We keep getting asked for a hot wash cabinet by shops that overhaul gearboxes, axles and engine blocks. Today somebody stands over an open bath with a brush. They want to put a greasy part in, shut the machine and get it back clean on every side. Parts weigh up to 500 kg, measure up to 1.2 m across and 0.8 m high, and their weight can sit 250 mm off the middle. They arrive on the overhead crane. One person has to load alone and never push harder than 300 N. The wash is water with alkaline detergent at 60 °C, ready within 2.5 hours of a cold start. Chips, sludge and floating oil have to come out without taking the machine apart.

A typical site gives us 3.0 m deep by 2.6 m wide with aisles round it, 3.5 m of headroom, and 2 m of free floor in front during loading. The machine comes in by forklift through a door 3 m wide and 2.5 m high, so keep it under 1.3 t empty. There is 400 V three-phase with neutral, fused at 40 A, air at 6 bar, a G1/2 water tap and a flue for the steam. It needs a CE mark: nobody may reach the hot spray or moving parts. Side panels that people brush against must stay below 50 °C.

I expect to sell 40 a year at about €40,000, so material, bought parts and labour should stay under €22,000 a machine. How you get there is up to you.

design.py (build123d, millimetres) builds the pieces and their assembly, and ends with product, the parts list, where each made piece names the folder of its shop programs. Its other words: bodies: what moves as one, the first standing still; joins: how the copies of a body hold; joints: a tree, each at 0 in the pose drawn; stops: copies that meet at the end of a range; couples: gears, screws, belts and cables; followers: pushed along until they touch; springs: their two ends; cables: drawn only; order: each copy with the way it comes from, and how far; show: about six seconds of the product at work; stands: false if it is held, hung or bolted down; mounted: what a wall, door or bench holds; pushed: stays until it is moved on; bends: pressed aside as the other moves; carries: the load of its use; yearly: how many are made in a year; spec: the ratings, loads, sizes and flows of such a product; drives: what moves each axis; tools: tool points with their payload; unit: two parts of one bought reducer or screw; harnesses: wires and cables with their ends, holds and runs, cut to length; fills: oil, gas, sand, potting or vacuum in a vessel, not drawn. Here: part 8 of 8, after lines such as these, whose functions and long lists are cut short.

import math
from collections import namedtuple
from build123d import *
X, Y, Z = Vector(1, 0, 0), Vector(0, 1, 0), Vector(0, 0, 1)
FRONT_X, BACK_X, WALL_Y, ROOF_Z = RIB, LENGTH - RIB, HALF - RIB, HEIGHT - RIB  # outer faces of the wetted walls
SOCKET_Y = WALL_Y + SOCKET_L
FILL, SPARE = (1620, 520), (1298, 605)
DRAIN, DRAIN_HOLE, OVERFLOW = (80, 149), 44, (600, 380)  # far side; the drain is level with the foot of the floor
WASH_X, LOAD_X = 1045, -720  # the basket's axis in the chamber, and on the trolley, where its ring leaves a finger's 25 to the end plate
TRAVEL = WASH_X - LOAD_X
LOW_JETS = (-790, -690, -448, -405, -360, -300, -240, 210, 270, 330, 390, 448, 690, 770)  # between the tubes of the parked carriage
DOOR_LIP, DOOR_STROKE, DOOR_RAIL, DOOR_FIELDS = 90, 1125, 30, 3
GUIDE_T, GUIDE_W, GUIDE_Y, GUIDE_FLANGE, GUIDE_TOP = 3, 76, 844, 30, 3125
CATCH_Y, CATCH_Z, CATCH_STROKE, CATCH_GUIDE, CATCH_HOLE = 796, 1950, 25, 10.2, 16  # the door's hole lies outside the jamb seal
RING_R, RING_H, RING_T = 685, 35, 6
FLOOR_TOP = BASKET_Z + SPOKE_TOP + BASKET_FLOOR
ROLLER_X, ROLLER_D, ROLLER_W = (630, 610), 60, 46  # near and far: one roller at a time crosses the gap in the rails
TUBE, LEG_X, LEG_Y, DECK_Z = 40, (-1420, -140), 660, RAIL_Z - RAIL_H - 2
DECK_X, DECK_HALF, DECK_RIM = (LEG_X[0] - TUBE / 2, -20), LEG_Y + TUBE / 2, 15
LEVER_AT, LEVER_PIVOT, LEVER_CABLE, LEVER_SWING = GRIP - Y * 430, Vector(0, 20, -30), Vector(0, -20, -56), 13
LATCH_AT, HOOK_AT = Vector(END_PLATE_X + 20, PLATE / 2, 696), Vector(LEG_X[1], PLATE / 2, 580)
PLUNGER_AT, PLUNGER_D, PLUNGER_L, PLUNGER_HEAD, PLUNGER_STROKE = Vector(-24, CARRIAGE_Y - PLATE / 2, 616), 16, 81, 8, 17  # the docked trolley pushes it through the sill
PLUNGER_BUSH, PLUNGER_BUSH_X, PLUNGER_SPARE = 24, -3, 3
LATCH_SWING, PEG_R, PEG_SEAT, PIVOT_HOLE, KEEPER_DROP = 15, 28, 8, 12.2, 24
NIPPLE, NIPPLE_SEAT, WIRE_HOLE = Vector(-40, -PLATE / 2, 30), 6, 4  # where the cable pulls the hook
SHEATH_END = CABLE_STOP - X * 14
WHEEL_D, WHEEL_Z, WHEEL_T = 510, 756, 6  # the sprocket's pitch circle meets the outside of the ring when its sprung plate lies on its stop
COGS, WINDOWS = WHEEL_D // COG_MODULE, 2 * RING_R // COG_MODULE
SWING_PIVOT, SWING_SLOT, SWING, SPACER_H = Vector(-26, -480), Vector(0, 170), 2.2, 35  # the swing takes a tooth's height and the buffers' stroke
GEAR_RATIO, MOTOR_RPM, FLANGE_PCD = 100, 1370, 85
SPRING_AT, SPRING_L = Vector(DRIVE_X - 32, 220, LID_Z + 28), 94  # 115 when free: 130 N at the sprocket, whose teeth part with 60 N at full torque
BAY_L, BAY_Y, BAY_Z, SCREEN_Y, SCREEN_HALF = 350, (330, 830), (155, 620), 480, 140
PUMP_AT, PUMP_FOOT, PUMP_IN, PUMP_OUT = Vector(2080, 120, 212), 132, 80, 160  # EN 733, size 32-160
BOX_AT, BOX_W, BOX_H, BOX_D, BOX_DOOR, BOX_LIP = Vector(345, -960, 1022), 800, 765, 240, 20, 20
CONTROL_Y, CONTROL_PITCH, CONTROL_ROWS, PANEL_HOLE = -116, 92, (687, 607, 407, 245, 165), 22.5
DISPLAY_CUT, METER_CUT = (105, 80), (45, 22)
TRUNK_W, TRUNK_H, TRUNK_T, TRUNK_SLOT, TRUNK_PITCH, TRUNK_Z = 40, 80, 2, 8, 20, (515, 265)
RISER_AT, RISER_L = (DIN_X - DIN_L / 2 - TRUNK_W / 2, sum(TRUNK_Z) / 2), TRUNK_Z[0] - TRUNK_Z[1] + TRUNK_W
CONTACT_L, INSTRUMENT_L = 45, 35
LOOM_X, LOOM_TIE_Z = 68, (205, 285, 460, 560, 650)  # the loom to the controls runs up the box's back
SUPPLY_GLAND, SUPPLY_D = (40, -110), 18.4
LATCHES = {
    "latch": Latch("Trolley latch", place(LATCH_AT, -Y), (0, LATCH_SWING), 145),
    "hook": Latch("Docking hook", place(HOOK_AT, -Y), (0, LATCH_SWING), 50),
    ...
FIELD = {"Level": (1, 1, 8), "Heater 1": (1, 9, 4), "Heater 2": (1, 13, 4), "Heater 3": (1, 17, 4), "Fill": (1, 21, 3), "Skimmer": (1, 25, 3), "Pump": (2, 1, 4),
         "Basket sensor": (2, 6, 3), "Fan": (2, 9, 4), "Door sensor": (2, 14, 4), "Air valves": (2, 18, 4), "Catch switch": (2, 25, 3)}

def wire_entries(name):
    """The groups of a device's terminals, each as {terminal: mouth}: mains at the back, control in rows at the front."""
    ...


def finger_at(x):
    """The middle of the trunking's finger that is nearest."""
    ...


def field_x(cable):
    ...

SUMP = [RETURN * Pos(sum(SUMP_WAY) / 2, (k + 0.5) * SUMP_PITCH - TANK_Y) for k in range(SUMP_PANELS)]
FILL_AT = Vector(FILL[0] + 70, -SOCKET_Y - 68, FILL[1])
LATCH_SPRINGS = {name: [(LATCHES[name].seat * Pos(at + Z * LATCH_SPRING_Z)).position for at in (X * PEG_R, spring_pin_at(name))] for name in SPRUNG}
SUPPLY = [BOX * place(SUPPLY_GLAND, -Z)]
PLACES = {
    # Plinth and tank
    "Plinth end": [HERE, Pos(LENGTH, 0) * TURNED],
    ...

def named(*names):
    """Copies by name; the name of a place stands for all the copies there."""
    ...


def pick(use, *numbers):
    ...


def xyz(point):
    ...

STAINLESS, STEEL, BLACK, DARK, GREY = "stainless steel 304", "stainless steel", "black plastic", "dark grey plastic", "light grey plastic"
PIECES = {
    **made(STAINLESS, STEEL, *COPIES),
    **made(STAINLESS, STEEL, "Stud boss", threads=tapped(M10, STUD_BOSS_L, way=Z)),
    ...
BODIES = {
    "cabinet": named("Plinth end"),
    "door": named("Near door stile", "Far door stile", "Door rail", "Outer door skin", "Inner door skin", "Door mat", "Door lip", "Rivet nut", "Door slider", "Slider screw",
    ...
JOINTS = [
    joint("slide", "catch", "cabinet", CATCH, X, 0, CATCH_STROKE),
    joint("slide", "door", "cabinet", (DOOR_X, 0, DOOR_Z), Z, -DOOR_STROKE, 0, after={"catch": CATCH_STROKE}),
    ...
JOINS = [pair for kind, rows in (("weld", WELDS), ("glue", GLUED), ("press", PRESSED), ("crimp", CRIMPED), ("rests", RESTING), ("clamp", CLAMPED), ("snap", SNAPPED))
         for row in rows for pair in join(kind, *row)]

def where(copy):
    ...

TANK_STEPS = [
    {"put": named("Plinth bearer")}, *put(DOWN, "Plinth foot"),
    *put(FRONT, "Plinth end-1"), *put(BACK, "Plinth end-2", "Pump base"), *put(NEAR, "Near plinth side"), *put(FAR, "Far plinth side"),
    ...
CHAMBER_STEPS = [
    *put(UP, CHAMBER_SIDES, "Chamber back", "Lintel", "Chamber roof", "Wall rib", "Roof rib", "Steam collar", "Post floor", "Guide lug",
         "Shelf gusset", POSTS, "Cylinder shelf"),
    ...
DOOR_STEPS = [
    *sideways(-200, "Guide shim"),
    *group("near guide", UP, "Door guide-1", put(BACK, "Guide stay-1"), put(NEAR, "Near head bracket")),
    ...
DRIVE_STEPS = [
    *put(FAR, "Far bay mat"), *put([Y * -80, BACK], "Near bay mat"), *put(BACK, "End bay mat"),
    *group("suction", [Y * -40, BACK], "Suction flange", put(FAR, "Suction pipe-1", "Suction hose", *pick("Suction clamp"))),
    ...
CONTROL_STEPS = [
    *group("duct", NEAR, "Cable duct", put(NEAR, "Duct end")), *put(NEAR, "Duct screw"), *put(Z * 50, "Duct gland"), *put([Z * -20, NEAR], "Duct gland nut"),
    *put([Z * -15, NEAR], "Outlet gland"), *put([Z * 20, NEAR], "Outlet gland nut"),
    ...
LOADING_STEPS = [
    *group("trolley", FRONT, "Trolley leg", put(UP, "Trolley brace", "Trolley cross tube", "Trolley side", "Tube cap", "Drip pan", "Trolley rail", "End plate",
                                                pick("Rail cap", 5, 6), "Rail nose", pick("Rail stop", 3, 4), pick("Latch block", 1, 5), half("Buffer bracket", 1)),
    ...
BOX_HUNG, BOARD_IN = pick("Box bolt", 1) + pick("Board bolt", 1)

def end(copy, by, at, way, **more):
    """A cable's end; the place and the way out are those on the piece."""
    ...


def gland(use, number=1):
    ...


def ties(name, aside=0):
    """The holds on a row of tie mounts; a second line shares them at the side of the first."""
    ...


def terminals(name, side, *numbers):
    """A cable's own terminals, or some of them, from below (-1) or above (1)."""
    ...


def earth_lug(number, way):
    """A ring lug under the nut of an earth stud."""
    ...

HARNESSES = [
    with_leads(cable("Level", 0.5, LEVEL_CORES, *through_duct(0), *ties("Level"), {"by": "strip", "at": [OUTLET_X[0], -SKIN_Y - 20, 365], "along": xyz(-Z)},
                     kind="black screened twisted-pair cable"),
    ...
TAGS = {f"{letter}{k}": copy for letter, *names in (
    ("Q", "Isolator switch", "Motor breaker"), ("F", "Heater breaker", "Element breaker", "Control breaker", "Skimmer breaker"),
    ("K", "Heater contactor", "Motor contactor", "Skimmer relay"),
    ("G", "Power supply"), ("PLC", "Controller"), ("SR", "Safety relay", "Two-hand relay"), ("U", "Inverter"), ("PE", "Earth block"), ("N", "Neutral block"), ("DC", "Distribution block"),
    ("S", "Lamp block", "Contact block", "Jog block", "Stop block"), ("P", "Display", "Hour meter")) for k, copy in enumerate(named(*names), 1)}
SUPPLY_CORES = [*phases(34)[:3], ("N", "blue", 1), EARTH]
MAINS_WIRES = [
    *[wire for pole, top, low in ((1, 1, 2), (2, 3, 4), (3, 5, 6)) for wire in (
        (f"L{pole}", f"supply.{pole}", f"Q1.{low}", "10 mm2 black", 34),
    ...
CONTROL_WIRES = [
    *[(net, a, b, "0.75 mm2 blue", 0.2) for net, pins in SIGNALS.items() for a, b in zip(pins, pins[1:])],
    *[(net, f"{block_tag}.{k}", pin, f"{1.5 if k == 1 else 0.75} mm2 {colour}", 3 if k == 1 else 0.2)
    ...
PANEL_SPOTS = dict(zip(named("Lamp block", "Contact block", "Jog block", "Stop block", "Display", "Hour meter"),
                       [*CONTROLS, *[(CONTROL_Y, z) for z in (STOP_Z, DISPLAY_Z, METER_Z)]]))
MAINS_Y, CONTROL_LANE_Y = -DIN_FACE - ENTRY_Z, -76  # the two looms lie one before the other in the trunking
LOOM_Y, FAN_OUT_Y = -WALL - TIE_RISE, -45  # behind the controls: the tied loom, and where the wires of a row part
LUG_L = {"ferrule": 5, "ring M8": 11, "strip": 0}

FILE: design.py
def loom_end(tag, pin, y):
    """The end that a terminal belongs to: its name, itself, and the points that lead to it from the loom."""
    copy = TAGS.get(tag)
    if copy in PANEL_SPOTS:
        lowest = copy == "Hour meter-1"
        at, way = ((0, METER_CUT[1] / 2, 8 - INSTRUMENT_L), Y) if lowest else ((0, 0, -CONTACT_L if tag[0] == "S" else -INSTRUMENT_L), -Z)
        z = max(PANEL_SPOTS[copy][1], CONTROL_ROWS[-1])
        return tag, end(copy, "ferrule", at, way, row=xyz(Y), pitch=7, after=BOX_HUNG), [(LOOM_X, depth, z) for depth in (LOOM_Y, FAN_OUT_Y, PANEL_SPOTS[copy][0])]
    if copy:
        number, mouths = next((k, group) for k, group in enumerate(wire_entries(copy[:-2]), 1) if pin in group)
        middle, x = sum(mouths.values(), Vector()) / len(mouths), where(copy).position.X - BOX_AT.X
        tag, found = f"{tag} row {number}", end(copy, "ferrule", middle, Y * math.copysign(1, middle.Y), pins={key: xyz(where(copy) * Pos(p)) for key, p in mouths.items()})
    else:
        found, x = terminals(tag, 1), field_x(tag)
    z = min(TRUNK_Z, key=lambda level: abs(BOX_AT.Z + level - found["at"][2]))
    return tag, found, [(finger_at(x), y, z), (finger_at(x), y, z - found["out"][2] * TRUNK_W / 2)]


def breakout(node):
    return {"at": xyz(BOX_AT + Vector(node)), "along": xyz(X if node[0] > RISER_AT[0] else Y if node[1] == FAN_OUT_Y else Z)}


def loom(name, wires, y, ends, *ways, tied=()):
    """Single wires in the trunking. ends, ways and tied: what lies outside it; a way lists points in the box and names of ends."""
    tied = {(LOOM_X, LOOM_Y, z): {**hold, "after": BOX_HUNG} for z, hold in zip(LOOM_TIE_Z, tied)}
    ends, ways, rows, links, holds, runs = dict(ends), [*ways, *[[node] for node in tied]], [], {}, {}, []
    for net, *pins, size, amps in wires:
        for k, (tag, pin) in enumerate(text.split(".") for text in pins):
            if tag in TAGS or tag in FIELD:
                tag, ends[tag], points = loom_end(tag, pin, y)
                ways.append([*points, tag])
            pins[k] = f"{tag}.{pin}"
        rows.append([net, *pins, size, amps])
    roots = {way[0] for way in ways} | {(RISER_AT[0], y, z) for z in TRUNK_Z}
    lanes = [*[lambda p, z=z: p[1:] == (y, z) for z in TRUNK_Z], *[lambda p, x=x: p[0] == x for x in (RISER_AT[0], LOOM_X)]]
    for way in ways + [sorted(filter(lane, roots)) for lane in lanes]:
        for a, b in zip(way, way[1:]):
            links.setdefault(a, {})[b] = links.setdefault(b, {})[a] = True
    stops = [node for node in links if len(links[node]) != 2 or node in tied]
    for start in stops:
        while links[start]:
            chain = [start]
            while chain[-1] not in stops or len(chain) == 1:
                chain.append(links[chain[-1]].popitem()[0])
                del links[chain[-1]][chain[-2]]
            points = [Vector(ends[node]["at"]) + Vector(ends[node]["out"]) * LUG_L[ends[node]["by"]] if node in ends else BOX_AT + Vector(node) for node in chain]
            names = [node if node in ends else f"branch {stops.index(node)}" for node in (chain[0], chain[-1])]
            holds.update({key: tied.get(node) or breakout(node) for key, node in zip(names, (chain[0], chain[-1])) if node not in ends})
            length = math.ceil(sum((b - a).length for a, b in zip(points, points[1:])))
            runs.append({"via": [names[0], length, *map(xyz, points[1:-1]), names[1]], "dressed": True})
    return {"name": name, "after": BOARD_IN, "ends": ends, "holds": holds, "runs": runs, "wires": rows}


def with_supply(harness):
    """The site's cable, from just outside its gland to where its jacket ends."""
    ends, grip = harness["ends"], gland("Supply gland")
    ends["site"], harness["holds"]["gland"] = {"by": "open", "at": xyz(SUPPLY[0] * Pos(0, 0, 45)), "out": xyz(Z)}, grip
    harness["runs"] += [[name, math.dist(ends[name]["at"], grip["at"]), "gland"] for name in ("site", "supply")]
    cores = [[net, str(k), str(k), colour, amps] for k, (net, colour, amps) in enumerate(SUPPLY_CORES, 1)]
    return {**harness, "cables": [{"kind": "5x10 black mains supply cable", "d": SUPPLY_D, "from": "site", "to": "supply", "cores": cores}]}


HARNESSES += [
    with_supply(loom("Mains", MAINS_WIRES, MAINS_Y, {"supply": {"by": "strip", "at": xyz(SUPPLY[0] * Pos(0, 0, -22)), "out": xyz(Z), "along": xyz(Z)}, "box": earth_lug(2, -Z)},
                     [(RISER_AT[0], MAINS_Y, TRUNK_Z[1]), (RISER_AT[0], MAINS_Y, 230), (RISER_AT[0], -100, 130), (70, SUPPLY_GLAND[1], 65), "supply"],
                     [(BOX_W - 25, MAINS_Y, TRUNK_Z[1]), "box"])),
    loom("Control", CONTROL_WIRES, CONTROL_LANE_Y, {},
         [(RISER_AT[0], CONTROL_LANE_Y, RISER_AT[1]), (LOOM_X, CONTROL_LANE_Y, RISER_AT[1] - 5), (LOOM_X, LOOM_Y, 365)], [(LOOM_X, LOOM_Y, 365)], tied=ties("Control")),
]

# ---------------------------------------------------------------- Product

WHEEL_RPM, WHEEL_TORQUE, PAYLOAD = MOTOR_RPM / GEAR_RATIO, 55, 600
BASKET_FLOOR_AT = [LOAD_X, 0, FLOOR_TOP]
QUARTER_TURN, ROLLER_TURN = -90 * RING_R / (WHEEL_D / 2), math.degrees(TRAVEL / (ROLLER_D / 2))  # of the drive wheel for the basket, the way that draws its teeth in; of a roller for the travel
SHEATH = [["trolley", xyz(at), way] for at, way in (  # of the wire from the lever to the docking hook
    (LEVER_AT + LEVER_CABLE, [0, -1, -0.3]), ((-1730, -460, 795), [0.6, 0.4, -0.7]), ((-1600, -280, 722), [0.7, 0.6, -0.3]),
    ((DECK_X[0], -80, DECK_Z - TUBE - 10), [1, 0.4, 0]), ((sum(LEG_X) / 2, 0, DECK_Z - TUBE - 5), [1, 0, 0]), (SHEATH_END, [1, 0, 0]))]
CARRIER = {each_joint["name"]: each_joint["on"] for each_joint in JOINTS}

product = {
    "name": "Hot wash parts washer cabinet",
    "yearly": 40,
    "stands": False,
    "mounted": named("Anchor foot", "Plinth end", "Near plinth side", "Far plinth side", "Plinth foot"),  # the plinth lies on the floor, held by an M10 anchor through each foot
    "pieces": PIECES,
    "bodies": BODIES,
    "joins": JOINS,
    "joints": JOINTS,
    "stops": [
        *[{"joint": "door", "at": at, "between": ["Cylinder rod-1", "Cylinder barrel-1"]} for at in (-DOOR_STROKE, 0)],
        {"joint": "trolley", "at": 0, "between": ["Tube cap-2", *pick("Docking screw", 1)]},
        {"joint": "carriage", "at": 0, "between": ["Carriage cross tube-1", "Buffer-3"]},
        {"joint": "carriage", "at": TRAVEL, "between": ["Carriage cross tube-4", "Buffer-1"]},
        *[{"joint": name, "at": at, "between": named(LATCHES[name].piece, f"Stop peg-{k}")} for k, name in enumerate(LATCHES, 1) for at in LATCHES[name].range],
        {"joint": "plunger", "at": -PLUNGER_STROKE, "between": named("Plunger", "Plunger bush")},
        {"joint": "plunger", "at": PLUNGER_SPARE, "between": named("Plunger", "Chamber stop")},
        *[{"joint": "drive plate", "at": at, "between": ["Drive plate-1", "Swing screw-2"]} for at in (-SWING, 0)],
    ],
    "couples": [
        {"follows": "worm", "drive": "drive wheel", "ratio": GEAR_RATIO, "between": named("Gearbox worm", "Gearbox output"), "unit": True},
        {"follows": "basket", "drive": "drive wheel", "ratio": -COGS / WINDOWS, "between": named("Drive ring", "Drive sprocket")},
        {"follows": "hook", "drive": "lever", "ratio": LATCH_SWING / LEVER_SWING, "cable": True},
    ],
    "followers": [{"joint": "pawl", "between": ["Chamber pawl-1", "Carriage side-1", *pick("Carriage cap", 1, 2), "Carriage dog-2"], "toward": -1},
                  {"joint": "index", "between": named("Index toe", "Index striker"), "toward": 1},
                  {"joint": "nose stop", "between": named("Nose stop", "Sill"), "toward": 1},
                  {"joint": "plunger", "between": named("Plunger", "Plunger dog"), "toward": -1},
                  {"joint": "chamber stop", "between": named("Chamber stop", "Plunger"), "toward": 1},
                  {"joint": "drive plate", "between": named("Drive sprocket", "Drive ring"), "toward": 1},
                  {"joint": "switch shaft", "between": named("Isolator shaft", "Isolator handle"), "pushed": True}],
    "springs": [{"copy": "Drive spring-1", "from": ["drive plate", xyz(SPRING_AT)], "to": ["cabinet", xyz(SPRING_AT + X * SPRING_L)]},
                *[{"copy": f"Latch spring-{k}", "from": [CARRIER[name], xyz(peg)], "to": [name, xyz(pin)]} for k, (name, (peg, pin)) in enumerate(LATCH_SPRINGS.items(), 1)]],
    "bends": [["Sill seal-1", "Door lip-1"], *[[seal, face] for seal in named("Lintel wiper", "Jamb seal") for face in named("Door lip", "Inner door skin")]],
    "drives": [
        {"joint": "door", "by": ["Cylinder barrel-1", "Cylinder rod-1"], "rated": 2356, "peak": 2356, "speed": 150, "brake": True},  # both cylinders; pilot checks are the brake
        {"joint": "catch", "by": named("Catch cylinder", "Catch pin"), "rated": 220, "peak": 220, "speed": 100},
        {"joint": "drive wheel", "by": named("Drive motor", "Drive motor shaft"), "rated": WHEEL_TORQUE, "peak": 1.5 * WHEEL_TORQUE, "speed": 6 * WHEEL_RPM},
        {"joint": "pump", "by": named("Pump", "Pump impeller"), "rated": 9.9, "peak": 25, "speed": 6 * 2900},
        {"joint": "fan", "by": named("Steam fan", "Fan wheel"), "rated": 0.6, "peak": 1.4, "speed": 6 * 2800},
        {"joint": "skimmer", "by": named("Skimmer motor", "Skimmer shaft"), "rated": 3, "peak": 5, "speed": 6 * 6},
    ],
    "tools": [{"on": "Basket floor-1", "at": BASKET_FLOOR_AT, "payload_kg": PAYLOAD}],  # with its centre within 300 of the axis
    "carries": [{"on": ["Basket floor-1"], "newtons": 10 * PAYLOAD}],
    "fills": [{"in": "Tank floor-1", "of": "water", "litres": 600}],

    # Supplies: 400 V three-phase with neutral, 34 A, by the M32 gland to the main switch Q1; 24 V, 5 A from G1 behind F5; air at 6 bar to the air set.
    # The lowering line carries 6 bar to the pilots, and 2 bar only in the cylinders' heads; the raising line is metered in at 96 L/min.
    # Gland 1: floats, probe and limiter. Glands 2 to 4: the heaters, 8.7 A each, behind F1, K1 (limiter, low float), K2 (controller) and F2 to F4.
    # Gland 5: the fill valve, 0.4 A from the controller. Glands 6 to 8: skimmer, 0.2 A (F6, K6), pump, 6 A (Q2, K3, K4), and the basket sensor (I12).
    # From the box's rear end: the fan, 0.5 A (Q4, K5), the door sensor (SR2), the air valves, 0.2 A each from the controller, the basket motor, 0.8 A (Q3, U1), and the catch (I13, I14).
    # The stop button cuts all outputs through SR1. The two cables below are the docking hook's Bowden wire and its sheath.
    "cables": [{"d": 1.5, "finish": STEEL, "through": [["lever", xyz(LEVER_AT + LEVER_CABLE + Y * 34), [0, -1, 0]], *SHEATH, ["hook", xyz(HOOK_AT + NIPPLE), [1, 0, 0]]]},
               {"d": 5, "finish": "dark grey plastic", "through": SHEATH}],
    "harnesses": HARNESSES,
    "order": TANK_STEPS + CHAMBER_STEPS + DOOR_STEPS + DRIVE_STEPS + CONTROL_STEPS + LOADING_STEPS,
    "show": [
        {"move": {"isolator": 90, "latch": LATCH_SWING}, "seconds": 0.4},
        {"move": {"carriage": TRAVEL, **{f"roller {k}": ROLLER_TURN for k in range(1, 5)}}, "seconds": 1.5},
        {"move": {"latch": 0, "drive wheel": QUARTER_TURN, "catch": CATCH_STROKE}, "seconds": 1, "steady": True},
        {"move": {"door": -DOOR_STROKE}, "seconds": 1.2},
        {"move": {"drive wheel": 2 * QUARTER_TURN, "pump": 1440, "fan": 1440, "skimmer": 180}, "seconds": 1, "steady": True},
        {"move": {"door": 0}, "seconds": 1.2},
        {"move": {"catch": 0}, "seconds": 0.2},
    ],
    "spec": {
        "size": [None, None, GUIDE_TOP],
        "grams": 1720000,
        "volts": 400, "watts": 22000, "ip": 54,
        "hot": dict.fromkeys(named("Heater"), 85),
        "mates": [["Cylinder barrel-1", "ISO cylinder 50"], ["Cylinder foot-1", "ISO mounting 50"], ["Drive motor-1", "IEC 71 B14 motor"],
                  ["Gearbox housing-1", "IEC 71 B14 input"], ["Drive shaft-1", "keyed shaft 25"], ["Suction flange-1", "PN16 flange 50"],
                  ["Fill strainer-1", "G1/2 port"], ["Air set-1", "G1/4 port"], ["Box body-1", "22 hole"]],
        "work": [{"drive": "door", "by": "fluid", "out": "door", "travel": DOOR_STROKE, "newtons": 680, "rated": 2356}],
        "flows": [{"of": "water", "bar": 0.1, "in": [DRAIN[0], WALL_Y + 5, DRAIN[1]], "out": [DRAIN[0], SOCKET_Y + 92, DRAIN[1]],
                   "open": {"drain": 90}, "shut": {"drain": 0}, "bore": 32},
                  {"of": "water", "bar": 3, "in": [PUMP_AT.X, BAY_Y[0] - 5, PUMP_AT.Z], "out": xyz(PLACES["Nozzle"][len(LOW_JETS)] * Pos(0, 0, 5)), "bore": 2.8},
                  {"of": "water", "bar": 3, "in": xyz(FILL_AT + X * 140), "out": [FILL[0], -WALL_Y - 5, FILL[1]], "bore": 12},
                  {"of": "water", "bar": 0.01, "in": [OVERFLOW[0], WALL_Y + 5, OVERFLOW[1]], "out": [OVERFLOW[0], SOCKET_Y + 60, OVERFLOW[1] - 105], "bore": 32}],
        "loads": [{"on": "Basket floor-1", "newtons": 10 * PAYLOAD, "way": [0, 0, -1], "at": BASKET_FLOOR_AT}, {"in": "Feed pipe-1", "bar": 3},
                  {"on": "Sump panel-3", "newtons": 1000, "way": [0, 0, -1], "at": xyz(SUMP[2])}],
    },
}
